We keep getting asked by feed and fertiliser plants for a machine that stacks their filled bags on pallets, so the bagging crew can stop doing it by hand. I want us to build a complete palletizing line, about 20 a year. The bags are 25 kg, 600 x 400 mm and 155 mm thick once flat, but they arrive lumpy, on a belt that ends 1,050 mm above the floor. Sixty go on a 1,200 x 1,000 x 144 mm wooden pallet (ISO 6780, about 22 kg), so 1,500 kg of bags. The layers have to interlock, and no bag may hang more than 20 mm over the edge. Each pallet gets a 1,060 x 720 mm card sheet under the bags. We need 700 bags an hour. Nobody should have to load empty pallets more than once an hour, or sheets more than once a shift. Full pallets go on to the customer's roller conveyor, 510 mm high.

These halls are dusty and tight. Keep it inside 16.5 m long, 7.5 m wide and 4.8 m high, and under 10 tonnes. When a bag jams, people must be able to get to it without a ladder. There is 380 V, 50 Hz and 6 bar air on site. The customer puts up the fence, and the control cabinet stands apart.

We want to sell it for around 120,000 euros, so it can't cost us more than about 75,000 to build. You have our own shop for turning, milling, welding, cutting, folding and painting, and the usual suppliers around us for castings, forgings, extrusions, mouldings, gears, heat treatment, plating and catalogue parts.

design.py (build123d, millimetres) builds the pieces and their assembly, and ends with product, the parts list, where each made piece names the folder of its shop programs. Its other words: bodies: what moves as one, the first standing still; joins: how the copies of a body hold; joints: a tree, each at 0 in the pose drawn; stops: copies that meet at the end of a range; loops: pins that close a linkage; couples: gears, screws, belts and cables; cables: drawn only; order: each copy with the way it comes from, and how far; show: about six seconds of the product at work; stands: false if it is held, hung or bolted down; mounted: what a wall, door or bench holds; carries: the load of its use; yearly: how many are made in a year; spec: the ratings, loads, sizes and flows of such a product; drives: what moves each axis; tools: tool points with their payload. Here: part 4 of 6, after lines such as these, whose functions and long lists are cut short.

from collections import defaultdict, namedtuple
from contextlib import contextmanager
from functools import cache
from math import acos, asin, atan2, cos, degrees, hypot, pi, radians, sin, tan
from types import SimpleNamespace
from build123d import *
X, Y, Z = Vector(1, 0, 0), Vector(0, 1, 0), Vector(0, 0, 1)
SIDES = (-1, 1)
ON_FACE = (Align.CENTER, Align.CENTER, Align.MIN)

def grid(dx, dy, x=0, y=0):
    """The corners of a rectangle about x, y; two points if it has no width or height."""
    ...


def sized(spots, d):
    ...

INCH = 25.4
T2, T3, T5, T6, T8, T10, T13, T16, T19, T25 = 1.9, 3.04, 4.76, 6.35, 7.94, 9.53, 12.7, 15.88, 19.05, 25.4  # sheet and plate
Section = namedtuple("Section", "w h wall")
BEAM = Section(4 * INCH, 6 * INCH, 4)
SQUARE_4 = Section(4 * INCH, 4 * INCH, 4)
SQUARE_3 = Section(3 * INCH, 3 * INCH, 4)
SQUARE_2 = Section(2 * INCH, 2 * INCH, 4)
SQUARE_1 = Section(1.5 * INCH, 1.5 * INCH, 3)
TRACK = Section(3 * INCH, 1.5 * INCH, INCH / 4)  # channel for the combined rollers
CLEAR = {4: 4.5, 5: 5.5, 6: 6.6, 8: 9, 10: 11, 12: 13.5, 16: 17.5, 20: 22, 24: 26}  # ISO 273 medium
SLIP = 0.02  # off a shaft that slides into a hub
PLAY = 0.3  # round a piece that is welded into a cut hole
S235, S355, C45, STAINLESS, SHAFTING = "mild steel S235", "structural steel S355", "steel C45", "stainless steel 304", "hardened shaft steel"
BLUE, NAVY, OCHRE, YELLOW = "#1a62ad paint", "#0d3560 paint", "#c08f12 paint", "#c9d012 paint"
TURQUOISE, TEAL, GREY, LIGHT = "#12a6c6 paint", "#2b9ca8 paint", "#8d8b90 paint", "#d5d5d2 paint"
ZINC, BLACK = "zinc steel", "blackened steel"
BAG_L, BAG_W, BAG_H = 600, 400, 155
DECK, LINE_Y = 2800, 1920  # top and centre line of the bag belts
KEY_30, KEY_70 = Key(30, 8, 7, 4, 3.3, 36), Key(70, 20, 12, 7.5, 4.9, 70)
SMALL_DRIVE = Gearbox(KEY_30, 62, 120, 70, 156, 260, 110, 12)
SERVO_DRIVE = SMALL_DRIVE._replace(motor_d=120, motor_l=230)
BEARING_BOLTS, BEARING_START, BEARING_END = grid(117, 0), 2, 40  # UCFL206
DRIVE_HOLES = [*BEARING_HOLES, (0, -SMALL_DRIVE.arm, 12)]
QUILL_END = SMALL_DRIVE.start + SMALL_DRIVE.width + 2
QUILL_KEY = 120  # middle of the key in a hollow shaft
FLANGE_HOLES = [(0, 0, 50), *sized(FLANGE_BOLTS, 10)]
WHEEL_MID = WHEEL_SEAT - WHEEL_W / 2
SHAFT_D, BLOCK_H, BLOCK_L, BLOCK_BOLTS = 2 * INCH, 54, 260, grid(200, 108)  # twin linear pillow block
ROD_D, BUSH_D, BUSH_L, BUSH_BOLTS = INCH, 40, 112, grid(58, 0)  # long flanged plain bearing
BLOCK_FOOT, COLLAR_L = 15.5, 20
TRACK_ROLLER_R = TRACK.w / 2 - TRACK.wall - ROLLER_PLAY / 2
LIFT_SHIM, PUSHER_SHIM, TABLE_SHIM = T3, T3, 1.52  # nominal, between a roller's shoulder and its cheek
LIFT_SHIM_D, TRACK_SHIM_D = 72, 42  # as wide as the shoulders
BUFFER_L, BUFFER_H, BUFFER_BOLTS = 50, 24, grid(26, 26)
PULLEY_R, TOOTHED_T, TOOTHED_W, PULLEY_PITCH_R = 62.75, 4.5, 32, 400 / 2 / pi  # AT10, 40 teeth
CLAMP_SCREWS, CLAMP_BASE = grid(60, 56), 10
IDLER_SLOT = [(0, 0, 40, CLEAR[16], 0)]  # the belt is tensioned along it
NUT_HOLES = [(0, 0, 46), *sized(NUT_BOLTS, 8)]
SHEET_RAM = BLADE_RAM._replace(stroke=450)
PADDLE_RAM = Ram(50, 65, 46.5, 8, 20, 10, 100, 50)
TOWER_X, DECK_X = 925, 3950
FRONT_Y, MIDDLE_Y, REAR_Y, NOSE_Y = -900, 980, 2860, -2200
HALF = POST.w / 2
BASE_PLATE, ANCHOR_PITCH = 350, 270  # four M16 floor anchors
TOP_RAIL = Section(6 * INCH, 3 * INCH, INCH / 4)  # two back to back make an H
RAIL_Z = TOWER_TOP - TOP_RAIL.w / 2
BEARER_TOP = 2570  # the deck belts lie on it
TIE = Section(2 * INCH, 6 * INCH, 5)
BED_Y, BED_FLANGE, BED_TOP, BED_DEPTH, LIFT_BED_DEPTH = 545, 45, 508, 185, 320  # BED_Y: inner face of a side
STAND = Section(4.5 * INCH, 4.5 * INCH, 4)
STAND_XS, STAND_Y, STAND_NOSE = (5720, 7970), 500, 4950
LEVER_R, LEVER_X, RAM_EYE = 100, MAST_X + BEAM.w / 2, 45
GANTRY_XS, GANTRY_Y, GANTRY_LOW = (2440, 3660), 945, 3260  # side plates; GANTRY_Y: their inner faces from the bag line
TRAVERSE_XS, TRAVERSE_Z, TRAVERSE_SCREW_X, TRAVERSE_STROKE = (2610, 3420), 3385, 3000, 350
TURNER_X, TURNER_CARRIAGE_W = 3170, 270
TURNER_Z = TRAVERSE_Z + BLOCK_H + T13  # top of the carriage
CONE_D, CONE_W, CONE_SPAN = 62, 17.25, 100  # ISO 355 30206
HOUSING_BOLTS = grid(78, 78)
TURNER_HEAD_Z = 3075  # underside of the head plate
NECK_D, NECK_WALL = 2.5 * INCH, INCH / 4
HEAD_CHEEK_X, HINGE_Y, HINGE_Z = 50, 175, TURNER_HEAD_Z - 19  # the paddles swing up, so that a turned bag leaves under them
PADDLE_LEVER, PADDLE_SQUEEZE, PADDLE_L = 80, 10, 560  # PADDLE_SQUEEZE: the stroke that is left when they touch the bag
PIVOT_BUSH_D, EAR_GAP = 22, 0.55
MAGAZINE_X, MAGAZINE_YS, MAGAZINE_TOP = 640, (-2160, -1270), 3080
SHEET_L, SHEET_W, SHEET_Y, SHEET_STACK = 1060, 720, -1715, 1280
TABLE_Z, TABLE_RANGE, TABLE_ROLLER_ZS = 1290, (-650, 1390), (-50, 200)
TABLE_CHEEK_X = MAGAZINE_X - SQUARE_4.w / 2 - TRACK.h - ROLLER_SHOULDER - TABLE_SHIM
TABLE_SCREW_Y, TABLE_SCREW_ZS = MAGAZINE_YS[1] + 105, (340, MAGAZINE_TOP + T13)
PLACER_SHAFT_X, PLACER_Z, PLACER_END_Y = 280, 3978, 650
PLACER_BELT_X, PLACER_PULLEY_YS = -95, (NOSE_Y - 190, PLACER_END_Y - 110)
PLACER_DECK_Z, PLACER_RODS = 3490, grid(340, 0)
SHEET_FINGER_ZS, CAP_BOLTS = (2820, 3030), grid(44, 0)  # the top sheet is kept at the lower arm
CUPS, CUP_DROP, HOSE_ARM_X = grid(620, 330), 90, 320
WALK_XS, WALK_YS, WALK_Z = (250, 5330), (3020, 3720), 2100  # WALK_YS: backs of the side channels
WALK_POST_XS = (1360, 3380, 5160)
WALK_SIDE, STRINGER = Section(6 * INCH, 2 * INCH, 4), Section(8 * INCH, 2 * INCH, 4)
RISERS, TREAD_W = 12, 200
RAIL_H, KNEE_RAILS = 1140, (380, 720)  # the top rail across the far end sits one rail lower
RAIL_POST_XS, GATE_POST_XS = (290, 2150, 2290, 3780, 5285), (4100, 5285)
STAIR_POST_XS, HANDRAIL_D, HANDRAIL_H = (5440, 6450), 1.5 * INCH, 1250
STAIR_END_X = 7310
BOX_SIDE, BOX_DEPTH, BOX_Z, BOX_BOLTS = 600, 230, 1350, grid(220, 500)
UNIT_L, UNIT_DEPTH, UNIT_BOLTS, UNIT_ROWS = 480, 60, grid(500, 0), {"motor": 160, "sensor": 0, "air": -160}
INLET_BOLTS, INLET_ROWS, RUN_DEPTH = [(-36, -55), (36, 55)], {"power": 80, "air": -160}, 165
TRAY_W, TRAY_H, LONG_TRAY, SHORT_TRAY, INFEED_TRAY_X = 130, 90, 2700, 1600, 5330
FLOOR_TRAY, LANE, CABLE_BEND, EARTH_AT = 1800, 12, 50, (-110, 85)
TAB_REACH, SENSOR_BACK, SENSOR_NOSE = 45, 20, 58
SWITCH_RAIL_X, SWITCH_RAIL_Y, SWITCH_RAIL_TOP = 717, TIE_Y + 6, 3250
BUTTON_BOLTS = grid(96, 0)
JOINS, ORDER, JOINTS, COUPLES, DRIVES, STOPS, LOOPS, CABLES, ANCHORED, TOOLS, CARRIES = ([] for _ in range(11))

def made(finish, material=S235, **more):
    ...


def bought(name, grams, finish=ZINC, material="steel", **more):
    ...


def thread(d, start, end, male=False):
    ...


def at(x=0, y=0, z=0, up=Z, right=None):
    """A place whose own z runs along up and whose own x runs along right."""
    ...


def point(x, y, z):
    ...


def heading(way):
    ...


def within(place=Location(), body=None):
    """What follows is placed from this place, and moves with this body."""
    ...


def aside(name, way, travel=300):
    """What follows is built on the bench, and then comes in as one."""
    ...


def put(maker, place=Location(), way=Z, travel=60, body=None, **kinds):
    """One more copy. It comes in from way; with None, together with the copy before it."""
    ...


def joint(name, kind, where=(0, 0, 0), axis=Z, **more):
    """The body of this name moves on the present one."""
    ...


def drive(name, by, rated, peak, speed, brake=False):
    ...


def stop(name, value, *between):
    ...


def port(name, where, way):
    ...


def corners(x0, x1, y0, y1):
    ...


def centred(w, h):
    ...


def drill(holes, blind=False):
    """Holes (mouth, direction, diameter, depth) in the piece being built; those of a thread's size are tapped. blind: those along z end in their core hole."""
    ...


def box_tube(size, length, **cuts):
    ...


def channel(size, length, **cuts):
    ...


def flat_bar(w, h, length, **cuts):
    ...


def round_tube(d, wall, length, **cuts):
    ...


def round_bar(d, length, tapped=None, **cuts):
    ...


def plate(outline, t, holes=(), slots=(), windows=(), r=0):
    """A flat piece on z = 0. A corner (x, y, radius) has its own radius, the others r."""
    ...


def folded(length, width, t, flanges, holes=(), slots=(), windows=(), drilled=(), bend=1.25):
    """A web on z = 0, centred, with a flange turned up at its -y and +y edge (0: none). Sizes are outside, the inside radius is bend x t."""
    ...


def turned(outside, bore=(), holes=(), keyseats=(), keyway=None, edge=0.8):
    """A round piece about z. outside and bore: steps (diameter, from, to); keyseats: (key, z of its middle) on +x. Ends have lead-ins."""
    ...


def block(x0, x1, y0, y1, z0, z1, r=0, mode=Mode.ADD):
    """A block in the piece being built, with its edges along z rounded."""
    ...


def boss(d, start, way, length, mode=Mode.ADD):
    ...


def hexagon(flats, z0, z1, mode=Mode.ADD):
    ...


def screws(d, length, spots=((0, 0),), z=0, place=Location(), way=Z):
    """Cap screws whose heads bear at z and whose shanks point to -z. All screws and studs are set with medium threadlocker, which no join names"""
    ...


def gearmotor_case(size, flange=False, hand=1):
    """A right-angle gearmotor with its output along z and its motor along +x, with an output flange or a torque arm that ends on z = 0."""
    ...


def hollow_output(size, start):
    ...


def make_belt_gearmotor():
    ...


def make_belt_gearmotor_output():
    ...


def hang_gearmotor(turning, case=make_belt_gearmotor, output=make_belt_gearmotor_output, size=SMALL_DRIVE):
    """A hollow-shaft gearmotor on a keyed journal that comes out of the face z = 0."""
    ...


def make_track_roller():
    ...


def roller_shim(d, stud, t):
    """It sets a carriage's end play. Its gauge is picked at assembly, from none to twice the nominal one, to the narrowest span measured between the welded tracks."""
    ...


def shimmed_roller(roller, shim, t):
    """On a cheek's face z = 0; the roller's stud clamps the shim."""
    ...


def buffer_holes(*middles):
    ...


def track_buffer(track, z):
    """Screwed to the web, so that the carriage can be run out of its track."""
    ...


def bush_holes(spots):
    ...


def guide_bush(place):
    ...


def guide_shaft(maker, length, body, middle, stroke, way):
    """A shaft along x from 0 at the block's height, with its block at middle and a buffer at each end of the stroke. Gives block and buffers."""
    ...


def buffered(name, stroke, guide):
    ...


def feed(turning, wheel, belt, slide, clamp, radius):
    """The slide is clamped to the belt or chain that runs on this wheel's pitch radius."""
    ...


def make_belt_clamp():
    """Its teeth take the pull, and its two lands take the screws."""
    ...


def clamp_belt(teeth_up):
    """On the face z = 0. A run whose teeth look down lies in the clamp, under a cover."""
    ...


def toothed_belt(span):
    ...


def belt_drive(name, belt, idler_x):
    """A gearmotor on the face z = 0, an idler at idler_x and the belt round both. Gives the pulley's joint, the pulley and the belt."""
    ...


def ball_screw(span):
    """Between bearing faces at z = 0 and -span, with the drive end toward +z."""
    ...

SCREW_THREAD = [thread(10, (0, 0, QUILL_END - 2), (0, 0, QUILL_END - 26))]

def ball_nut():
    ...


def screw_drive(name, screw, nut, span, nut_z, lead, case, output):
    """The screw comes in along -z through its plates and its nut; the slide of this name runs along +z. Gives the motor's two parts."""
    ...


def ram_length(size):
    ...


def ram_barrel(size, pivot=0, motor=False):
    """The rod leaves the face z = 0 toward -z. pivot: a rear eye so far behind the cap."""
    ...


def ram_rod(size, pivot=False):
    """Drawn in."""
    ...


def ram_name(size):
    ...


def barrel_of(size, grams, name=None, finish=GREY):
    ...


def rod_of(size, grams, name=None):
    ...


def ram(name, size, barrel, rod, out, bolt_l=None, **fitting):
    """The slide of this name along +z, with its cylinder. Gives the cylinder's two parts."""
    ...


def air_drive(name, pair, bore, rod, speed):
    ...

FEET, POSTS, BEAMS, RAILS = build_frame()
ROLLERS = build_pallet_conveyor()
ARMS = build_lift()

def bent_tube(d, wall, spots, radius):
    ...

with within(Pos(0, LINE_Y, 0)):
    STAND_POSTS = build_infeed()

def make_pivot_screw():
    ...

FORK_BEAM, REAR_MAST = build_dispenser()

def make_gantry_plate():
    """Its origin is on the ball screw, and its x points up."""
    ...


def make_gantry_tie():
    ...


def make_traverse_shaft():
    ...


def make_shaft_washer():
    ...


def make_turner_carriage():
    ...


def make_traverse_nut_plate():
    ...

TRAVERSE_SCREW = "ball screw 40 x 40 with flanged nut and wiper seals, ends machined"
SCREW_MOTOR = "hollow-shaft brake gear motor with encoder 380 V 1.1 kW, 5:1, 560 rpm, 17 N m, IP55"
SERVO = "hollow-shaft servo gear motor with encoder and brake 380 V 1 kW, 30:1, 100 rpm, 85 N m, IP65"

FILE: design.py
CONE_BEARING = "taper roller bearing 30206"


@bought(TRAVERSE_SCREW, 18000, "steel", threads=SCREW_THREAD)
def make_traverse_screw():
    return ball_screw(2 * (GANTRY_Y + T13))


@bought(TRAVERSE_SCREW, 1700, "steel")
def make_traverse_nut():
    return ball_nut()


@bought(SCREW_MOTOR, 21000, GREY, "aluminium")
def make_traverse_gearmotor():
    return gearmotor_case(SMALL_DRIVE._replace(motor_l=380))


@bought(SCREW_MOTOR, 1500, "steel")
def make_traverse_gearmotor_output():
    return hollow_output(SMALL_DRIVE, BEARING_END)


@bought(SERVO, 14000, GREY, "aluminium")
def make_turner_servo():
    return gearmotor_case(SERVO_DRIVE)


@bought(SERVO, 1800, "steel")
def make_turner_servo_output():
    return hollow_output(SERVO_DRIVE, -T13)


@made(BLACK, S355)
def make_spindle_housing():
    """Its flange lies on z = 0, and its lip carries the lower bearing."""
    return turned([(138, 0, 14), (84, 14, CONE_SPAN + 8)], [(CONE_D, 0, CONE_SPAN), (55, CONE_SPAN, CONE_SPAN + 8)],
                  holes=[((x, y, 0), Z, CLEAR[10], 14) for x, y in HOUSING_BOLTS])


@bought("shaft seal 40 x 55 x 7 with dust lip", 16, "black rubber", "rubber")
def make_spindle_seal():
    """It sits in the housing's lip, under the lower bearing."""
    return turned([(55.045, 0, 7)], [(40.06, 0, 7)], edge=0.5)


@bought("shaft seal 45 x 55 x 7 with dust lip", 14, "black rubber", "rubber")
def make_carriage_seal():
    """It sits in the carriage, round the servo's hollow shaft."""
    return turned([(55.045, 0, 7)], [(45.06, 0, 7)], edge=0.5)


def bearing_ring(radius, gap):
    with BuildPart() as ring:
        with BuildSketch(Plane.XZ):
            Polygon((radius, 0), (25 + gap, 0), (21 + gap, CONE_W), (radius, CONE_W), align=None)  # rollers
        revolve(axis=Axis.Z)
    return ring.part


@bought(CONE_BEARING, 90, "steel")
def make_spindle_bearing_cup():
    return bearing_ring(CONE_D / 2, 0.02)


@bought(CONE_BEARING, 140, "steel")
def make_spindle_bearing_cone():
    return bearing_ring(15, -0.02)


@made("steel", S355)
def make_cup_spacer():
    return turned([(CONE_D - 0.1, 0, CONE_SPAN - 2 * CONE_W)], [(54, 0, CONE_SPAN - 2 * CONE_W)], edge=0.5)


@made("steel", S355)
def make_cone_spacer():
    """It is faced to the measured stack, which sets the bearings' preload."""
    return turned([(37, 0, CONE_SPAN - 2 * CONE_W)], [(30.1, 0, CONE_SPAN - 2 * CONE_W)], edge=0.5)


SPINDLE_SHOULDER = -T13 - CONE_SPAN


@made("steel", S355)
def make_spindle():
    end = QUILL_END - 2
    return turned([(NECK_D - 2 * NECK_WALL - PLAY, SPINDLE_SHOULDER - 70, SPINDLE_SHOULDER - 15), (40, SPINDLE_SHOULDER - 15, SPINDLE_SHOULDER), (30 - SLIP, SPINDLE_SHOULDER, end)],
                  holes=[((0, 0, end), -Z, 10, 22)], keyseats=[(KEY_30, QUILL_KEY)])


@made(OCHRE, S355)
def make_turner_neck():
    return round_tube(NECK_D, NECK_WALL, TURNER_Z + SPINDLE_SHOULDER - 40 - TURNER_HEAD_Z - T10)


PADDLE_OUT = PADDLE_RAM.stroke - PADDLE_SQUEEZE
LEVER_PIN = Vector(0, PADDLE_LEVER).rotate(Axis.Z, -degrees(asin((PADDLE_OUT - PADDLE_RAM.stroke / 2) / PADDLE_LEVER)))
ANCHOR_Y = HINGE_Y + LEVER_PIN.X - PADDLE_RAM.nose - PADDLE_OUT - ram_length(PADDLE_RAM) - RAM_EYE
PADDLE_FACE = BAG_W / 2 - HINGE_Y


@made(OCHRE)
def make_turner_head():
    return plate(centred(2 * HEAD_CHEEK_X + 20, 230), T10, [(0, 0, 25)], r=8)


@made(OCHRE)
def make_head_cheek():
    end, top, horn = HINGE_Y + 21, TURNER_HEAD_Z - HINGE_Z, round(LEVER_PIN.Y) + 26
    return plate([(-end, -22, 19), (end, -22, 19), (end, top, 19), (ANCHOR_Y + 36, top, 4), (ANCHOR_Y + 26, horn), (ANCHOR_Y - 26, horn)], T13, sized(grid(2 * HINGE_Y, 0), 12), r=6)


@made(OCHRE)
def make_anchor_pad():
    return flat_bar(1.5 * INCH, T19, 40, holes=[((0, T19 / 2, 20), -Y, 12, T19)])


def paddle_ear(top, holes=()):
    return plate([(PADDLE_FACE - 15, -80), (PADDLE_FACE, -80), *top, (-24, -14, 20)], T19, [(0, 0, PIVOT_BUSH_D), *holes])


@made(YELLOW, S355)
def make_paddle_ear():
    return paddle_ear([(PADDLE_FACE, 24, 20), (-24, 24, 20)])


@made(YELLOW, S355)
def make_paddle_lever():
    x, y, _ = LEVER_PIN
    return paddle_ear([(PADDLE_FACE, -2, 8), (x + 26, y + 6, 15), (x - 8, y + 26, 15), (-24, 8, 20)], [(x, y, 12)])


@bought("sintered bronze bush 16 x 22 x 19, oiled", 24, "bronze", "sintered bronze")
def make_pivot_bush():
    return turned([(PIVOT_BUSH_D + 0.045, 0, 19)], [(16.04, 0, 19)], edge=0.5)


@bought(ram_name(PADDLE_RAM), 1250, GREY, "aluminium")
def make_paddle_cylinder():
    return ram_barrel(PADDLE_RAM, pivot=RAM_EYE)


@bought(ram_name(PADDLE_RAM), 650, "chrome")
def make_paddle_piston():
    return ram_rod(PADDLE_RAM, pivot=True)


@made(YELLOW)
def make_paddle():
    low, half = DECK + 15 - HINGE_Z, PADDLE_L / 2
    return plate([(-half, low), (half, low), (half, -56), (90, -34), (-90, -34), (-half, -56)], T8, r=15)


def hang_paddle(name):
    joint(name, "hinge", (0, HINGE_Y, 0), X)
    ears = {-1: (make_paddle_ear, -HEAD_CHEEK_X - EAR_GAP - T19), 1: (make_paddle_lever, HEAD_CHEEK_X + EAR_GAP)}
    with aside(name, Y, 120), within(body=name):
        blade = put(make_paddle, at(0, BAG_W / 2, 0, Y, -X))
        for side, (maker, x) in ears.items():
            ear = put(maker, at(x, HINGE_Y, 0, X), -Y, weld=blade)
            put(make_pivot_bush, at(x, HINGE_Y, 0, X), X * side, press=ear)
    for side in SIDES:
        put(make_pivot_screw, at(side * HEAD_CHEEK_X, HINGE_Y, 0, X * side), X * side)
    pin = Vector(HEAD_CHEEK_X + T19 + 10.4, HINGE_Y + LEVER_PIN.X, LEVER_PIN.Y)
    with within(at(*(pin - Y * (PADDLE_RAM.nose + PADDLE_OUT)), -Y), joint(name + " cylinder", "hinge", (pin.X, ANCHOR_Y, pin.Z), X)):
        pair = ram(name + " rod", PADDLE_RAM, make_paddle_cylinder, make_paddle_piston, PADDLE_OUT, way=X, travel=80)
        air_drive(name + " rod", pair, PADDLE_RAM.bore, PADDLE_RAM.rod, 300)
    put(make_pivot_screw, at(HEAD_CHEEK_X + T19, ANCHOR_Y, pin.Z, X), X)
    put(make_pivot_screw, at(HEAD_CHEEK_X + EAR_GAP + T19, pin.Y, pin.Z, X), X, body=name)
    LOOPS.append({"between": [name + " rod", name], "at": point(*pin), "axis": heading(X)})


def build_turner():
    """About the bag line's centre. Gives the carriage."""
    traverse, turner = "turner traverse", "turner"
    front = at(TRAVERSE_SCREW_X, -GANTRY_Y - T13, TRAVERSE_Z, -Y, Z)
    sides = [put(make_gantry_plate, front * Pos(0, 0, z), -Z, weld=BEAMS["deck top", y]) for z, y in ((-T13, MIDDLE_Y), (-2 * (GANTRY_Y + T13), REAR_Y))]
    for x, z in ((GANTRY_XS[0] + 45, TURNER_Z + 45), (GANTRY_XS[1] - 45, GANTRY_LOW + 65)):
        put(make_gantry_tie, at(x, -GANTRY_Y, z, Y), -Z, 300, weld=sides)
    stroke = (-TRAVERSE_STROKE, TRAVERSE_STROKE)
    joint(traverse, "slide", (TRAVERSE_SCREW_X, 0, TRAVERSE_Z), -Y, range=list(stroke))
    for x in TRAVERSE_XS:
        with within(at(x, GANTRY_Y, TURNER_Z - T13, -Z, -Y)):
            guide = guide_shaft(make_traverse_shaft, 2 * GANTRY_Y, traverse, GANTRY_Y, stroke, [Z * 260])
        for s in SIDES:
            with within(at(x, s * (GANTRY_Y + T13), TRAVERSE_Z, Y * s)):
                put(make_shaft_washer)
                screws(16, 50, z=12)
    buffered(traverse, stroke, guide)
    with within(Pos(TURNER_X, 0, TURNER_Z), traverse):
        joint(turner, "hinge", range=[0, 180])
        with aside("turner carriage", Z, 500):
            carriage = put(make_turner_carriage, Pos(0, 0, -T13))
            put(make_carriage_seal, Pos(0, 0, -8), press=carriage)
            put(make_traverse_nut_plate, at(TRAVERSE_SCREW_X - TURNER_X, T13, TRAVERSE_Z - TURNER_Z, -Y, Z), -Z, weld=carriage)
            with aside("turner spindle", -Z, 220):
                with within(body=turner):
                    head = put(make_turner_head, Pos(0, 0, TURNER_HEAD_Z - TURNER_Z))
                    neck = put(make_turner_neck, Pos(0, 0, TURNER_HEAD_Z + T10 - TURNER_Z), weld=head)
                    put(make_spindle, at(right=Y), weld=neck)
                    for s in SIDES:
                        with within(at(0, 0, HINGE_Z - TURNER_Z, Z, X * s)):
                            cheek = put(make_head_cheek, at(HEAD_CHEEK_X - T13, up=X), [X * 100], weld=head)
                            put(make_anchor_pad, at(HEAD_CHEEK_X + T19 / 2, ANCHOR_Y, LEVER_PIN.Y - 20, Z, -Y), X, weld=cheek)
                housing = put(make_spindle_housing, at(0, 0, -T13, -Z), travel=320)
                put(make_spindle_seal, Pos(0, 0, SPINDLE_SHOULDER - 8), travel=320, press=housing)
                put(make_spindle_bearing_cone, Pos(0, 0, SPINDLE_SHOULDER), travel=320, body=turner)
                put(make_spindle_bearing_cup, Pos(0, 0, SPINDLE_SHOULDER), None)
                put(make_cone_spacer, Pos(0, 0, SPINDLE_SHOULDER + CONE_W), travel=300, body=turner)
                put(make_cup_spacer, Pos(0, 0, SPINDLE_SHOULDER + CONE_W), travel=300)
                put(make_spindle_bearing_cone, at(0, 0, -T13, -Z), travel=220, body=turner)
                put(make_spindle_bearing_cup, at(0, 0, -T13, -Z), None)
            for spot in HOUSING_BOLTS:
                screws(10, 25, [spot], 14, at(0, 0, -T13, -Z))
        for x in TRAVERSE_XS:
            screws(10, 25, BLOCK_BOLTS, BLOCK_FOOT, at(x - TURNER_X, 0, -T13, -Z, Y), [Z * 250])
        with within(at(right=Y)):
            drive(turner, hang_gearmotor(turner, make_turner_servo, make_turner_servo_output, SERVO_DRIVE), 85, 200, 300, True)
        for s, name in ((-1, "front paddle"), (1, "rear paddle")):
            with within(at(0, 0, HINGE_Z - TURNER_Z, Z, X * s), turner):
                hang_paddle(name)
    with within(front):
        motor = screw_drive(traverse, make_traverse_screw, make_traverse_nut, 2 * (GANTRY_Y + T13), -GANTRY_Y - T13, 40, make_traverse_gearmotor, make_traverse_gearmotor_output)
    drive(traverse, motor, 2400, 4200, 560 * 40 / 60, True)
    TOOLS.append({"on": head, "at": point(TURNER_X, 0, DECK + BAG_H / 2), "payload_kg": 50})
    return carriage


with within(Pos(0, LINE_Y, 0)):
    TURNER_CARRIAGE = build_turner()


# ======== Slip-sheet magazine

TABLE_TRACK_ZS = [TABLE_Z + travel + z + end * (TRACK_ROLLER_R + BUFFER_L) for travel, z, end in zip(TABLE_RANGE, TABLE_ROLLER_ZS, SIDES)]
TABLE_BUFFERS = (BUFFER_L / 2, TABLE_TRACK_ZS[1] - TABLE_TRACK_ZS[0] - BUFFER_L / 2)
TABLE_SCREW = "ball screw 40 x 10 with flanged nut and wiper seals, ends machined"


@made(BLUE)
def make_magazine_foot():
    return plate(centred(260, 260), T10, [(0, 0, 30), *sized(grid(200, 200), CLEAR[16])], r=8)


@made(BLUE)
def make_magazine_post():
    return box_tube(SQUARE_4, MAGAZINE_TOP - T10)


@made(NAVY)
def make_magazine_gate_post():
    return box_tube(SQUARE_3, MAGAZINE_TOP - T10)


@made(BLUE)
def make_magazine_beam():
    return box_tube(SQUARE_3, 2 * MAGAZINE_X - SQUARE_4.w)


@made(BLUE)
def make_magazine_sill():
    return box_tube(SQUARE_2, 2 * MAGAZINE_X - (SQUARE_4.w + SQUARE_3.w) / 2)


@made(BLUE)
def make_magazine_right_tie():
    return box_tube(SQUARE_2, MAGAZINE_YS[1] - MAGAZINE_YS[0] - SQUARE_4.w)


@made(BLUE)
def make_magazine_left_tie():
    return box_tube(SQUARE_2, MAGAZINE_YS[1] - MAGAZINE_YS[0] - (SQUARE_4.w + SQUARE_3.w) / 2)


@made(YELLOW)
def make_tall_sheet_guide():
    return folded(2500, 200, T3, (0, 130))


@made(YELLOW)
def make_short_sheet_guide():
    return folded(1830, 200, T3, (110, 0))


@made("#6b7008 paint")
def make_gate_strip():
    return plate(centred(2480, 58), T3, r=4)


@made(YELLOW)
def make_sheet_finger():
    return box_tube(SQUARE_1, 520)


@made(YELLOW)
def make_sheet_finger_arm():
    return flat_bar(1.5 * INCH, INCH / 4, 150)


@made(BLUE, S355)
def make_table_track():
    return channel(TRACK, TABLE_TRACK_ZS[1] - TABLE_TRACK_ZS[0], holes=buffer_holes(*TABLE_BUFFERS))


@made(BLUE)
def make_magazine_cap():
    return plate(centred(SQUARE_4.w - 4, SQUARE_4.h - 4), T13, sized(CAP_BOLTS, 10), r=6)


@made(BLUE)
def make_magazine_head():
    """It is screwed on, so that the table can be hoisted out."""
    half = MAGAZINE_X + 45
    return channel(TRACK, 2 * half, holes=[((0, 0, half + s * MAGAZINE_X + x), Y, CLEAR[10], TRACK.wall) for s in SIDES for x, _ in CAP_BOLTS])


@made(BLUE)
def make_table_screw_plate():
    return plate(corners(-80, 80, -135, TABLE_SCREW_Y - MAGAZINE_YS[1] + 24), T13, DRIVE_HOLES, r=8)


@bought(TABLE_SCREW, 26000, "steel", threads=SCREW_THREAD)
def make_table_screw():
    return ball_screw(TABLE_SCREW_ZS[1] - TABLE_SCREW_ZS[0])


@bought(TABLE_SCREW, 1700, "steel")
def make_table_nut():
    return ball_nut()


@made(BLUE)
def make_table_beam():
    return box_tube(SQUARE_4, 2 * (TABLE_CHEEK_X - T16))


@made(BLUE)
def make_table_cheek():
    return plate(corners(-49, 49, -120, TABLE_ROLLER_ZS[1] + 40), T16, [(0, z, 16) for z in TABLE_ROLLER_ZS], r=12)


@made(ZINC)
def make_table_shim():
    return roller_shim(TRACK_SHIM_D, 16, TABLE_SHIM)


@made(BLUE)
def make_table_arm():
    return box_tube(SQUARE_3, MAGAZINE_YS[1] - SQUARE_4.w / 2 - SHEET_Y + SHEET_W / 2 - 10)


@made("#46526a paint")
def make_table_top():
    return plate(centred(SHEET_L, SHEET_W), T5, r=10)


@made(BLUE)
def make_table_nut_plate():
    return plate(corners(MAGAZINE_YS[1] - TABLE_SCREW_Y - 30, 52, -80, 80), T19, NUT_HOLES, r=8)


def build_magazine():
    """Gives the table top, the arm that carries the sheet eye and the post that is earthed."""
    front, rear = MAGAZINE_YS
    table, posts, tracks, ends, rollers, lower = "sheet table", {}, {}, {}, {}, {}
    with aside("sheet magazine", -Y, 600):
        for s in SIDES:
            for y in MAGAZINE_YS:
                ANCHORED.append(foot := put(make_magazine_foot, Pos(s * MAGAZINE_X, y, 0)))
                posts[s, y] = put(make_magazine_gate_post if (s, y) == (-1, front) else make_magazine_post, Pos(s * MAGAZINE_X, y, T10), weld=foot)
            tie, half = (make_magazine_left_tie, SQUARE_3.w / 2) if s < 0 else (make_magazine_right_tie, SQUARE_4.w / 2)
            put(tie, at(s * MAGAZINE_X, front + half, 220 if s < 0 else 90, Y), X * s, 100, weld=[posts[s, front], posts[s, rear]])
            tracks[s] = at(s * (MAGAZINE_X - SQUARE_4.w / 2), rear, TABLE_TRACK_ZS[0], Z, Y * s)
            put(make_table_track, tracks[s], -X * s, weld=posts[s, rear])
            put(make_magazine_cap, Pos(s * MAGAZINE_X, rear, MAGAZINE_TOP), weld=posts[s, rear])
            ends[0] = track_buffer(tracks[s], TABLE_BUFFERS[0])
        put(make_magazine_sill, at(SQUARE_3.w / 2 - MAGAZINE_X, front, 60, X), -Y, 100, weld=[posts[s, front] for s in SIDES])
        drive_end = at(0, TABLE_SCREW_Y, TABLE_SCREW_ZS[0], -Z)
        span = TABLE_SCREW_ZS[1] - TABLE_SCREW_ZS[0]
        beam = put(make_magazine_beam, at(SQUARE_4.w / 2 - MAGAZINE_X, rear, TABLE_SCREW_ZS[0] + T13 + SQUARE_3.h / 2, X), Y, 100, weld=[posts[s, rear] for s in SIDES])
        put(make_table_screw_plate, drive_end * Pos(0, 0, -T13), -Z, weld=beam)
        joint(table, "slide", (0, rear, TABLE_Z), -Z, range=[-TABLE_RANGE[1], -TABLE_RANGE[0]])
        with aside(table, Z, MAGAZINE_TOP - TABLE_Z + 200), within(Pos(0, 0, TABLE_Z), table):
            inner = TABLE_CHEEK_X - T16
            beam = put(make_table_beam, at(-inner, rear, -SQUARE_4.h / 2 + 5, X))
            arms = [put(make_table_arm, at(s * 380, rear - SQUARE_4.w / 2, -T5 - SQUARE_3.h / 2, -Y), -Y, weld=beam) for s in SIDES]
            top = put(make_table_top, Pos(0, SHEET_Y, -T5), weld=arms)
            put(make_table_nut_plate, at(0, TABLE_SCREW_Y, 5 - SQUARE_4.h, -Z, Y), -Z, weld=beam)
            for s in SIDES:
                put(make_table_cheek, at(s * inner, rear, 0, X * s, Y * s), X * s, weld=beam)
                for k, z in enumerate(TABLE_ROLLER_ZS):
                    with within(at(s * TABLE_CHEEK_X, rear, z, X * s)):
                        rollers[k] = shimmed_roller(make_track_roller, make_table_shim, TABLE_SHIM)
        for s in SIDES:
            ends[1] = track_buffer(tracks[s], TABLE_BUFFERS[1])
        for k, travel in enumerate(TABLE_RANGE):
            stop(table, -travel, rollers[k], ends[k])
        with aside("magazine head", Z, 100):
            beam = put(make_magazine_head, at(MAGAZINE_X + 45, rear, TABLE_SCREW_ZS[1], -X, -Y))
            put(make_table_screw_plate, drive_end * Pos(0, 0, -span), -Z, weld=beam)
        for s in SIDES:
            screws(10, 20, CAP_BOLTS, TRACK.wall, Pos(s * MAGAZINE_X, rear, TABLE_SCREW_ZS[1]))
        put(make_tall_sheet_guide, at(MAGAZINE_X - 110, front - SQUARE_4.w / 2, 1830, -Y, Z), -Y, weld=posts[1, front])
        put(make_short_sheet_guide, at(110 - MAGAZINE_X, front - SQUARE_3.w / 2, 1480, -Y, -Z), -Y, weld=posts[-1, front])
        put(make_gate_strip, at(SQUARE_3.w / 2 - MAGAZINE_X, front, 1830, X, Z), X, weld=posts[-1, front])
        for s, y, half in ((-1, front, SQUARE_3.w / 2), (-1, rear, SQUARE_4.w / 2), (1, rear, SQUARE_4.w / 2), (1, front, SQUARE_4.w / 2)):
            inward = 1 if y == front else -1
            arms = [put(make_sheet_finger_arm, at(s * (MAGAZINE_X + 50), y + inward * (half + INCH / 8), z, -X * s, Z), Y * inward, weld=posts[s, y]) for z in SHEET_FINGER_ZS]
            lower[s, y] = arms[0]
            put(make_sheet_finger, Pos(s * (SHEET_L / 2 + 6 + SQUARE_1.w / 2), y + inward * (half + INCH / 4 + SQUARE_1.w / 2), 2730), Y * inward, weld=arms)
        with within(drive_end):
            motor = screw_drive(table, make_table_screw, make_table_nut, span, TABLE_SCREW_ZS[0] - TABLE_Z + SQUARE_4.h - 5 + T19, 10, make_belt_gearmotor, make_belt_gearmotor_output)
    drive(table, motor, 5000, 5600, 74 * 10 / 60, True)  # the inverter limits the thrust to what the flange bearing takes
    return top, lower[-1, rear], posts[1, rear]


# ======== Slip-sheet placer

PLACER_PLATE_Z = PLACER_Z - BLOCK_H - T13  # underside of the carriage
PLACER_PULLEY_Z = PLACER_PLATE_Z - CLAMP_BASE + PULLEY_R
PLACER_HEAD_Z = PLACER_DECK_Z - SHEET_RAM.nose - T10
PLACER_CLAMP = (PLACER_BELT_X, 100)


@made(BLUE)
def make_placer_motor_plate():
    """Its x points to the rear."""
    reach, z = NOSE_Y - TOP_RAIL.wall - PLACER_PULLEY_YS[0], RAIL_Z - PLACER_PULLEY_Z
    return plate([(-66, -105), (66, -105), (100, z - 60), (reach, z - 60), (reach, z + 60), (100, z + 60), (66, 105), (-66, 105)], T10, FLANGE_HOLES, r=2)


@made(BLUE)
def make_placer_idler_plate():
    return plate(corners(-50, PLACER_END_Y - PLACER_PULLEY_YS[1], -30, 60), T10, slots=IDLER_SLOT, r=2)


@made("chrome", SHAFTING)
def make_placer_shaft():
    return round_bar(SHAFT_D, PLACER_END_Y - NOSE_Y, tapped=16)


@bought("toothed belt 32 AT10 x 6260, polyurethane with steel cords", 1250, "#77746e plastic", "TPU")
def make_placer_belt():
    return toothed_belt(PLACER_PULLEY_YS[1] - PLACER_PULLEY_YS[0])


@made(YELLOW)
def make_placer_carriage():
    holes = [(s * PLACER_SHAFT_X + v, u, 10) for s in SIDES for u, v in BLOCK_BOLTS] + [(PLACER_CLAMP[0] + v, PLACER_CLAMP[1] + u, 8) for u, v in CLAMP_SCREWS]
    return plate(centred(2 * PLACER_SHAFT_X + 150, 300), T13, holes + sized(PLACER_RODS, 34), windows=[centred(130, 100)], r=15)


@made(YELLOW)
def make_placer_hanger():
    return box_tube(SQUARE_2, PLACER_PLATE_Z - PLACER_DECK_Z)


@made(YELLOW)
def make_placer_deck():
    return plate(centred(2 * PLACER_SHAFT_X + 150, 110), T13, [*bush_holes(PLACER_RODS), (0, 0, 30), *sized(grid(SHEET_RAM.bolts, SHEET_RAM.bolts), CLEAR[8])], r=12)


@made("#8a8f10 paint")
def make_hose_arm():
    return box_tube(SQUARE_2, 900)


@barrel_of(SHEET_RAM, 3300, finish=YELLOW)
def make_sheet_cylinder():
    return ram_barrel(SHEET_RAM)


@rod_of(SHEET_RAM, 1600)
def make_sheet_piston():
    return ram_rod(SHEET_RAM)


@made("chrome", SHAFTING)
def make_sheet_rod():
    return round_bar(ROD_D, SHEET_RAM.nose + SHEET_RAM.stroke + BUSH_L + 10, tapped=10)


@made(YELLOW)
def make_cup_yoke():
    y = CUPS[-1][1] + 14
    return plate([(-220, -y), (-130, -y), (-130, -40), (130, -40), (130, -y), (220, -y), (220, y), (130, y), (130, 40), (-130, 40), (-130, y), (-220, y)],
                 T10, sized([*PLACER_RODS, (0, 0)], CLEAR[10]), r=8)


@made(YELLOW)
def make_cup_bar():
    half = CUPS[-1][0] + 90
    return box_tube(SQUARE_1._replace(wall=INCH / 4), 2 * half, holes=[((0, -SQUARE_1.h / 2, half + s * CUPS[-1][0]), Y, 6, INCH / 4) for s in SIDES])


@bought("suction cup 70 NBR on a spring stem with vacuum ejector", 160, LIGHT, "aluminium", threads=[thread(6, (0, 0, 0), (0, 0, 8), True)])
def make_suction_cup():
    with BuildPart() as cup:
        with BuildSketch(Plane.XZ):
            Polygon((0, 8), (0, 8 - CUP_DROP), (32, -CUP_DROP), (35, -CUP_DROP), (10, 24 - CUP_DROP), (6, 24 - CUP_DROP), (6, -35), (11, -35), (11, 0), (3, 0), (3, 8), align=None)
        revolve(axis=Axis.Z)
    return cup.part

def build_placer():
    name, head, length = "sheet traverse", "sheet head", PLACER_END_Y - NOSE_Y
    stroke, face = (0, -SHEET_Y), PLACER_BELT_X - WHEEL_MID
    put(make_placer_motor_plate, at(face - T10, PLACER_PULLEY_YS[0], PLACER_PULLEY_Z, X), -Y, 100, weld=BEAMS["nose"])
    put(make_placer_idler_plate, at(face - T10, PLACER_PULLEY_YS[1], PLACER_PULLEY_Z, X), -Y, weld=BEAMS["placer"])
    joint(name, "slide", (0, SHEET_Y, PLACER_Z), Y, range=list(stroke))
    for s in SIDES:
        with within(at(s * PLACER_SHAFT_X, NOSE_Y, PLACER_Z - BLOCK_H, Z, Y)):
            guide = guide_shaft(make_placer_shaft, length, name, SHEET_Y - NOSE_Y, stroke, -Z)
            screws(16, 35, place=at(-TOP_RAIL.wall, 0, BLOCK_H, -X))
            screws(16, 35, place=at(length + TOP_RAIL.wall, 0, BLOCK_H, X))
    buffered(name, stroke, guide)
    with within(Pos(0, SHEET_Y, 0), name):
        with aside("sheet carriage", -Z, 150):
            deck = put(make_placer_deck, Pos(0, 0, PLACER_DECK_Z - T13))
            hangers = [put(make_placer_hanger, Pos(s * 255, 0, PLACER_DECK_Z), weld=deck) for s in SIDES]
            put(make_placer_carriage, Pos(0, 0, PLACER_PLATE_Z), weld=hangers)
            put(make_hose_arm, at(HOSE_ARM_X, -130, PLACER_DECK_Z - T13 - SQUARE_2.h / 2, Y), -Z, weld=deck)
            with within(Pos(0, 0, PLACER_DECK_Z)):
                for x, y in PLACER_RODS:
                    guide_bush(Pos(x, y, 0))
                with within(at(right=-Y)):
                    air_drive(head, ram(head, SHEET_RAM, make_sheet_cylinder, make_sheet_piston, 0, 25, travel=560), SHEET_RAM.bore, SHEET_RAM.rod, 300)
            with within(Pos(0, 0, PLACER_HEAD_Z), head):
                for x, y in PLACER_RODS:
                    put(make_sheet_rod, Pos(x, y, T10), travel=560)
                with aside(head, -Z):
                    yoke = put(make_cup_yoke)
                    for _, y in CUPS[:2]:
                        put(make_cup_bar, at(CUPS[0][0] - 90, y, -SQUARE_1.h / 2, X), -Z, weld=yoke)
                    for k, (x, y) in enumerate(CUPS):
                        put(make_suction_cup, Pos(x, y, -SQUARE_1.h), -Z)
                        for s in SIDES:
                            port(("cup", k, s), (x + s * 11, y, -SQUARE_1.h - 18), X * s)
                screws(10, 25, [*PLACER_RODS, (0, 0)], place=at(up=-Z))
                TOOLS.append({"on": yoke, "at": point(0, 0, -SQUARE_1.h - CUP_DROP), "payload_kg": 1})
        for s in SIDES:
            screws(10, 25, BLOCK_BOLTS, BLOCK_FOOT, at(s * PLACER_SHAFT_X, 0, PLACER_Z - BLOCK_H, Z, Y))
    jaw = at(PLACER_CLAMP[0], SHEET_Y + PLACER_CLAMP[1], PLACER_PLATE_Z, -Z, Y)
    put(make_belt_clamp, jaw, -Z, body=name)
    with within(at(face, PLACER_PULLEY_YS[0], PLACER_PULLEY_Z, X, -Y)):
        run = belt_drive(name, make_placer_belt, PLACER_PULLEY_YS[0] - PLACER_PULLEY_YS[1])
    with within(jaw, name):
        clamp = clamp_belt(teeth_up=False)
    feed(*run, name, clamp, PULLEY_PITCH_R)


SHEET_TABLE, SHEET_FINGER_ARM, MAGAZINE_POST = build_magazine()
build_placer()


# ======== Walkway and stairs

WALK_W, WALK_UNDER = WALK_YS[1] - WALK_YS[0], WALK_Z - T5 - WALK_SIDE.w


@made(BLUE)
def make_walk_foot():
    return plate(centred(170, 170), T10, [(0, 0, 30), *sized(grid(124, 124), 14)], r=8)


@made(BLUE)
def make_walk_post():
    return box_tube(SQUARE_3, WALK_UNDER - T10)


@made(BLUE)
def make_walk_tie():
    return box_tube(Section(2 * INCH, 3 * INCH, 4), WALK_W + WALK_SIDE.h - SQUARE_3.w)


@made(BLUE)
def make_walk_side():
    return channel(WALK_SIDE, WALK_XS[1] - WALK_XS[0])


@made(BLUE)
def make_walk_joist():
    return box_tube(SQUARE_2, WALK_W)


@made(GREY)
def make_walk_floor():
    return plate(centred((WALK_XS[1] - WALK_XS[0]) / 2 - 2, WALK_W + 20), T5, r=3)


@made(BLUE)
def make_toe_board():
    return flat_bar(5 * INCH, INCH / 4, WALK_XS[1] - WALK_XS[0] - 10)


@made(BLUE)
def make_end_toe_board():
    return flat_bar(5 * INCH, INCH / 4, WALK_W + 2 * WALK_SIDE.h - INCH / 2)


@made(BLUE)
def make_rail_post():
    return box_tube(SQUARE_1._replace(wall=4), WALK_Z + RAIL_H - SQUARE_1.h - WALK_UNDER)


@made(BLUE)
def make_rail_pad():
    return plate(centred(80, WALK_SIDE.w), T6, r=2)


@made(BLUE)
def make_long_rail():
    return box_tube(SQUARE_1, RAIL_POST_XS[-1] - RAIL_POST_XS[0] + SQUARE_1.w)


@made(BLUE)
def make_short_rail():
    return box_tube(SQUARE_1, GATE_POST_XS[-1] - GATE_POST_XS[0] + SQUARE_1.w)


@made(BLUE)
def make_end_rail():
    return box_tube(SQUARE_1, WALK_W + 2 * (WALK_SIDE.h + T6 + SQUARE_1.w))  # it closes the far end of the walkway


STRINGER_Z = WALK_Z - 110  # its middle at the top of the stairs


@made("#0d5cb8 paint")
def make_stringer():
    return channel(STRINGER, (STRINGER_Z - T10) / cos(pi / 4), mitres=(45, -45))


@made(BLUE)
def make_stringer_foot():
    return plate(corners(-160, 160, -55, 135), T10, sized(grid(200, 0, y=-32), 14), r=8)


@made(GREY)
def make_tread():
    return folded(WALK_W, TREAD_W, T3, (45, 45))


@made(BLUE)
def make_stair_post():
    return box_tube(SQUARE_1, HANDRAIL_H + 160)


@made(BLUE)
def make_handrail():
    """In the plane of the stairs, from the floor line under the top step."""
    top, run = WALK_Z + RAIL_H - SQUARE_1.h - HANDRAIL_D / 2, STAIR_END_X - WALK_XS[1]
    crest = STRINGER_Z + HANDRAIL_H - top
    return bent_tube(HANDRAIL_D, 3, [(RAIL_POST_XS[-1] + SQUARE_1.w / 2 + 2 - WALK_XS[1], top, 0), (crest, top, 0), (run, top - run + crest, 0), (run, T10, 0)], 3 * HANDRAIL_D)


@made(BLUE)
def make_stair_knee_rail():
    return box_tube(Section(INCH, INCH, 2), (STAIR_END_X - HANDRAIL_D / 2 - STAIR_POST_XS[0] + 15) / cos(pi / 4), mitres=(45, 45))


def build_walkway():
    middle, sides, posts = sum(WALK_YS) / 2, {}, defaultdict(list)
    for x in WALK_POST_XS:
        for side, y in zip(SIDES, WALK_YS):
            ANCHORED.append(foot := put(make_walk_foot, Pos(x, y + side * WALK_SIDE.h / 2, 0)))
            posts[side].append(put(make_walk_post, Pos(x, y + side * WALK_SIDE.h / 2, T10), weld=foot))
        for z in (150, 1700):
            put(make_walk_tie, at(x, WALK_YS[0] + (SQUARE_3.w - WALK_SIDE.h) / 2, z, Y), X, 100, weld=[posts[side][-1] for side in SIDES])
    for side, y in zip(SIDES, WALK_YS):
        sides[side] = put(make_walk_side, at(WALK_XS[0], y, WALK_UNDER + WALK_SIDE.w / 2, X, -Z * side), weld=posts[side])
    length = WALK_XS[1] - WALK_XS[0]
    for k in range(5):
        put(make_walk_joist, at(WALK_XS[0] + 40 + k * (length - 80) / 4, WALK_YS[0], WALK_Z - T5 - SQUARE_2.h / 2, Y), weld=sides.values())
    for k in (1, 3):
        CARRIES.append({"on": [put(make_walk_floor, Pos(WALK_XS[0] + k * length / 4, middle, WALK_Z - T5), weld=sides.values())], "newtons": 1500})

    toes = [put(make_toe_board, at(WALK_XS[0], y + side * (WALK_SIDE.h - INCH / 8), WALK_Z - T5 + 2.5 * INCH, X, Z), weld=sides[side]) for side, y in zip(SIDES, WALK_YS)]
    put(make_end_toe_board, at(WALK_XS[0] + 6, WALK_YS[0] - WALK_SIDE.h + INCH / 4, WALK_Z + 2.5 * INCH, Y, Z), weld=toes)

    def rail_post(x, side):
        y = WALK_YS[side > 0] + side * WALK_SIDE.h
        pad = put(make_rail_pad, at(x, y, WALK_UNDER + WALK_SIDE.w / 2, Y * side), Y * side, weld=sides[side])
        return put(make_rail_post, Pos(x, y + side * (T6 + SQUARE_1.w / 2), WALK_UNDER), -X, 40, weld=pad)

    for side, y, xs, rail in zip(SIDES, WALK_YS, (GATE_POST_XS, RAIL_POST_XS), (make_short_rail, make_long_rail)):
        out = y + side * (WALK_SIDE.h + T6 + SQUARE_1.w / 2)
        uprights = [rail_post(x, side) for x in xs]
        put(rail, at(xs[0] - SQUARE_1.w / 2, out, WALK_Z + RAIL_H - SQUARE_1.h / 2, X), weld=uprights)
        for z in KNEE_RAILS:
            put(rail, at(xs[0] - SQUARE_1.w / 2, out - side * SQUARE_1.w, WALK_Z + z, X), -Y * side, weld=uprights)
    x, y = RAIL_POST_XS[0], WALK_YS[0] - WALK_SIDE.h - T6 - SQUARE_1.w / 2
    corner = rail_post(x, -1)
    for z in (*KNEE_RAILS, RAIL_H - 1.5 * SQUARE_1.h):
        put(make_end_rail, at(x - SQUARE_1.w, y - SQUARE_1.w / 2, WALK_Z + z, Y), -X, weld=[corner, uprights[0]])
    stringers, feet, down, square = {}, {}, Vector(1, 0, -1).normalized(), Vector(-1, 0, -1)
    foot_x = WALK_XS[1] + STRINGER_Z - T10
    for side, y in zip(SIDES, WALK_YS):
        ANCHORED.append(foot := put(make_stringer_foot, at(foot_x, y + side * 4, 0, Z, X * side)))
        feet[side] = foot
        place = at(WALK_XS[1], y, STRINGER_Z, down, square) if side > 0 else at(foot_x, y, T10, -down, square)
        stringers[side] = put(make_stringer, place, Y * side, 100, weld=[foot, sides[side]])
    rise = WALK_Z / RISERS
    for k in range(1, RISERS):
        put(make_tread, at(WALK_XS[1] + k * rise + STRINGER_Z - WALK_Z + 36, middle, WALK_Z - k * rise, -Z, Y), X, 300, weld=stringers.values())
    for side, y in zip(SIDES, WALK_YS):
        out = y + side * (STRINGER.h + SQUARE_1.w / 2)
        line = {x: STRINGER_Z - x + WALK_XS[1] for x in STAIR_POST_XS}
        uprights = [put(make_stair_post, Pos(x, out, z - 160), Y * side, weld=stringers[side]) for x, z in line.items()]
        knee = put(make_stair_knee_rail, at(STAIR_POST_XS[0] - 15, out + side * (SQUARE_1.w + INCH) / 2, line[STAIR_POST_XS[0]] + 650, down, square), Y * side, weld=uprights)
        put(make_handrail, at(WALK_XS[1], out + side * (SQUARE_1.w + HANDRAIL_D) / 2, 0, -Y), Y * side, weld=[*uprights, knee, feet[side]])


build_walkway()


# ======== Terminal box

BOX_BACK = at(TOWER_X, REAR_Y - HALF - T10, BOX_Z, -Y)
BOX_WALL, BOX_NUT = 2, 10
BOX_ENTRIES = {"left": (-45, 1), "right": (45, 1), "floor": (-225, -1)}
BOX_NUTS = [(Vector(x, y + row, BOX_NUT), -Z) for row in UNIT_ROWS.values() for x, y in UNIT_BOLTS]
BOX_NUTS += [(Vector(BOX_SIDE / 2, y + row, RUN_DEPTH - x), -X) for row in INLET_ROWS.values() for x, y in INLET_BOLTS]
LID_BOLTS = grid(BOX_SIDE - 24, BOX_SIDE - 24)
BOX_NUTS += [(Vector(x, y, BOX_DEPTH), -Z) for x, y in LID_BOLTS]
ENCLOSURE = "steel enclosure 600 x 600 x 230, IP54, with lid, earth stud and brush-sealed cable entries"


@made(BLUE)
def make_box_pad():
    return plate(centred(260, 540), T10, sized([*BOX_BOLTS, EARTH_AT], 8), r=10)


@bought(ENCLOSURE, 14000, LIGHT, threads=[thread(6, mouth, mouth + way * BOX_NUT) for mouth, way in BOX_NUTS])
def make_terminal_box():
    half, inner = BOX_SIDE / 2, BOX_SIDE / 2 - BOX_WALL
    with BuildPart() as box:
        block(-half, half, -half, half, 0, BOX_DEPTH, 4)
        block(-inner, inner, -inner, inner, BOX_WALL, BOX_DEPTH, mode=Mode.SUBTRACT)
        for mouth, way in BOX_NUTS:
            boss(22, mouth, way, BOX_NUT)
        drill([(mouth, way, 6, BOX_NUT) for mouth, way in BOX_NUTS] + [((x, y, 0), Z, CLEAR[8], BOX_WALL) for x, y in [*BOX_BOLTS, EARTH_AT]])
        drill([((half, row, RUN_DEPTH), -X, 60, BOX_WALL) for row in INLET_ROWS.values()])
        for x, side in BOX_ENTRIES.values():
            block(x - 38, x + 38, side * half - 5, side * half + 5, RUN_DEPTH - 38, RUN_DEPTH + 38, mode=Mode.SUBTRACT)
    return box.part


@bought(ENCLOSURE, 5600, LIGHT)
def make_terminal_box_lid():
    return plate(centred(BOX_SIDE, BOX_SIDE), BOX_WALL, sized(LID_BOLTS, CLEAR[6]), r=4)


@bought("earth ring terminal M8, 16 mm2", 12, "copper", "copper")
def make_earth_lug():
    with BuildPart() as lug:
        block(-9, 36, -9, 9, 0, 2, 6)
        block(16, 36, -5, 5, 0, 10)
        Hole(4.2)
    return lug.part


def rail_unit(slices):
    with BuildPart() as unit:
        block(-UNIT_L / 2 - 20, UNIT_L / 2 + 20, -17.5, 17.5, 0, 2)  # EN 60715 rail
        block(-UNIT_L / 2, UNIT_L / 2, -30, 30, 2, UNIT_DEPTH)
        with Locations((0, 0, 2)), GridLocations(UNIT_L / slices, 0, slices, 1):
            Box(UNIT_L / slices - 2, 100, UNIT_DEPTH - 20, align=ON_FACE)
        with Locations(*UNIT_BOLTS):
            Hole(CLEAR[6] / 2)
    return unit.part


@bought("plug-in terminal strip 500 V 24 A on its rail, with earth terminals", 1800, "#8a8f96 plastic", "PA")
def make_terminal_strip():
    return rail_unit(24)


@bought("remote input station 24 V, 48 inputs and 6 safe inputs, on its rail", 1400, "#3c4048 plastic", "PA")
def make_input_station():
    return rail_unit(12)


@bought("valve island 24 V with eight 5/3 closed-centre valves, 6 bar", 3200, "aluminium", "aluminium")
def make_valve_island():
    return rail_unit(8)


def inlet_flange():
    block(-46, 46, -65, 65, 0, 4, 8)
    drill([((x, y, 0), Z, CLEAR[6], 4) for x, y in INLET_BOLTS])


@bought("keyed modular connector to the control cabinet, 380 V 63 A and 24 V 10 A", 900, GREY, "aluminium")
def make_cabinet_connector():
    with BuildPart() as socket:
        inlet_flange()
        block(-34, 34, -44, 44, 0, 36, 6)
        block(-30, 30, -40, 40, 20, 36, 3, Mode.SUBTRACT)
        block(-4, 4, 35, 42, 20, 36)
    return socket.part


@bought("air filter regulator G1/2 with dump valve, 6 bar", 1100, GREY, "aluminium")
def make_air_regulator():
    with BuildPart() as regulator:
        inlet_flange()
        block(-32, 32, -32, 32, 0, 90, 6)
        boss(48, (0, -130, 62), Y, 205)
        boss(19, (0, 0, 90), -Z, 14, Mode.SUBTRACT)
    return regulator.part


@made(BLUE)
def make_long_tray():
    return folded(LONG_TRAY, TRAY_W, T3, (0, TRAY_H))


@made(BLUE)
def make_short_tray():
    return folded(SHORT_TRAY, TRAY_W, T3, (0, TRAY_H))


@made(BLUE)
def make_floor_tray():
    return folded(FLOOR_TRAY, -2 * BOX_ENTRIES["floor"][0] - BASE_PLATE, T3, (45, 45))


TRAY_FLOOR, INFEED_TRAY_Y = BEARER_TOP - SQUARE_3.h - TRAY_H, LINE_Y + STAND_Y + (STAND.w + TRAY_W) / 2


def build_terminal_box():
    """Gives the tray that reaches from the infeed stand under the deck."""
    with within(BOX_BACK):
        put(make_box_pad, Pos(0, 0, -T10), weld=POSTS[TOWER_X, REAR_Y])
        with aside("terminal box", [Z * 30, X * 1200]):
            put(make_terminal_box)
            for maker, row in zip((make_terminal_strip, make_input_station, make_valve_island), UNIT_ROWS.values()):
                put(maker, Pos(0, row, BOX_NUT), travel=BOX_DEPTH)
                screws(6, 12, UNIT_BOLTS, BOX_NUT + 2, Pos(0, row, 0))
            for maker, row in zip((make_cabinet_connector, make_air_regulator), INLET_ROWS.values()):
                with within(at(BOX_SIDE / 2, row, RUN_DEPTH, X, -Z)):
                    put(maker)
                    screws(6, 12, INLET_BOLTS, 4)
        screws(8, 12, BOX_BOLTS, BOX_WALL)
        put(make_earth_lug, Pos(*EARTH_AT, BOX_WALL), [Z * 300, X * 1200])
        screws(8, 12, [EARTH_AT], BOX_WALL + 2, way=[Z * 300, X * 1200])
        put(make_terminal_box_lid, Pos(0, 0, BOX_DEPTH), [Z * 30, X * 1200])
        screws(6, 12, LID_BOLTS, BOX_DEPTH + BOX_WALL)
    for maker, start, end in ((make_short_tray, -TOWER_X, TOWER_X), (make_long_tray, TOWER_X, DECK_X)):
        put(maker, Pos((start + end) / 2, REAR_Y - (BEAM.w + TRAY_W) / 2, TRAY_FLOOR), [-Z * 150, Y * (600 if start > 0 else -1000)], weld=BEAMS["bearer", start, REAR_Y])
    put(make_short_tray, at(-TOWER_X - (BEAM.w + TRAY_W) / 2, LINE_Y, RAIL_Z - 36, Z, -Y), -X, weld=BEAMS["top side"])
    put(make_floor_tray, at(TOWER_X + BOX_ENTRIES["floor"][0], BED_Y + 100 + FLOOR_TRAY / 2, 0, Z, Y), travel=250, weld=FEET[TOWER_X, MIDDLE_Y])
    tray = put(make_long_tray, at(INFEED_TRAY_X + LONG_TRAY / 2, INFEED_TRAY_Y, TRAY_FLOOR, Z, -X), Y, weld=[STAND_POSTS[x, 1] for x in STAND_XS])
    return put(make_short_tray, at(INFEED_TRAY_X - SHORT_TRAY / 2, INFEED_TRAY_Y, TRAY_FLOOR, Z, -X), Y, weld=tray)


# ======== Sensors and stop buttons

@made(BLUE)
def make_sensor_tab():
    return plate([(0, -16), (TAB_REACH + 18, -16, 10), (TAB_REACH + 18, 16, 10), (0, 16)], T6, [(TAB_REACH, 0, 18)])


@made(BLUE)
def make_switch_rail():
    return box_tube(SQUARE_1, SWITCH_RAIL_TOP - T13 - TIE.h)


def barrel_sensor():
    with BuildPart() as barrel:
        boss(18, (0, 0, -4), Z, SENSOR_NOSE + 4)
        boss(14, (0, 0, 0), -Z, SENSOR_BACK)  # M12 plug
        hexagon(24, -4, 0)  # lock nut
    return barrel.part


@bought("inductive proximity sensor M18 x 1, 24 V, 12 mm, with lock nut and M12 plug", 70, "steel", threads=[thread(18, (0, 0, 0), (0, 0, SENSOR_NOSE), True)])
def make_proximity_sensor():
    return barrel_sensor()


@bought("diffuse photoelectric sensor M18 x 1, 24 V, 0.8 m, with lock nut and M12 plug", 70, "steel", threads=[thread(18, (0, 0, 0), (0, 0, SENSOR_NOSE), True)])
def make_photo_eye():
    return barrel_sensor()


@made(BLUE)
def make_button_pad():
    return plate(centred(120, 80), T10, sized(BUTTON_BOLTS, 6), r=8)


@bought("emergency stop button in its box, two channels, 24 V", 260, "#c0281e plastic", "PC")
def make_stop_button():
    with BuildPart() as button:
        block(-56, 56, -20, 20, 0, 4, 6)
        block(-36, 36, -36, 36, 0, 56, 8)
        Cylinder(12, 72, align=ON_FACE)
        boss(40, (0, 0, 72), Z, 14)
        fillet(button.edges().group_by(Axis.Z)[-1], 8)
        with Locations(*BUTTON_BOLTS):
            Hole(CLEAR[6] / 2)
    return button.part


def sensor(name, holder, foot, out, look, maker=make_photo_eye, body=None, way=X):
    """Its tab stands out from the holder at foot."""
    with within(at(*foot, look, out), body):
        with aside(name, way, 30):
            put(make_sensor_tab, weld=holder)
            put(maker, Pos(TAB_REACH, 0, 0), -Z, SENSOR_NOSE + 5)
        port(name, (TAB_REACH, 0, -SENSOR_BACK), -Z)


def stop_button(name, post, place):
    with within(place):
        put(make_button_pad, weld=post)
        put(make_stop_button, Pos(0, 0, T10))
        screws(6, 12, BUTTON_BOLTS, T10 + 4, way=[Z * 120])
        port(name, (0, -36, T10 + 28), -Y)
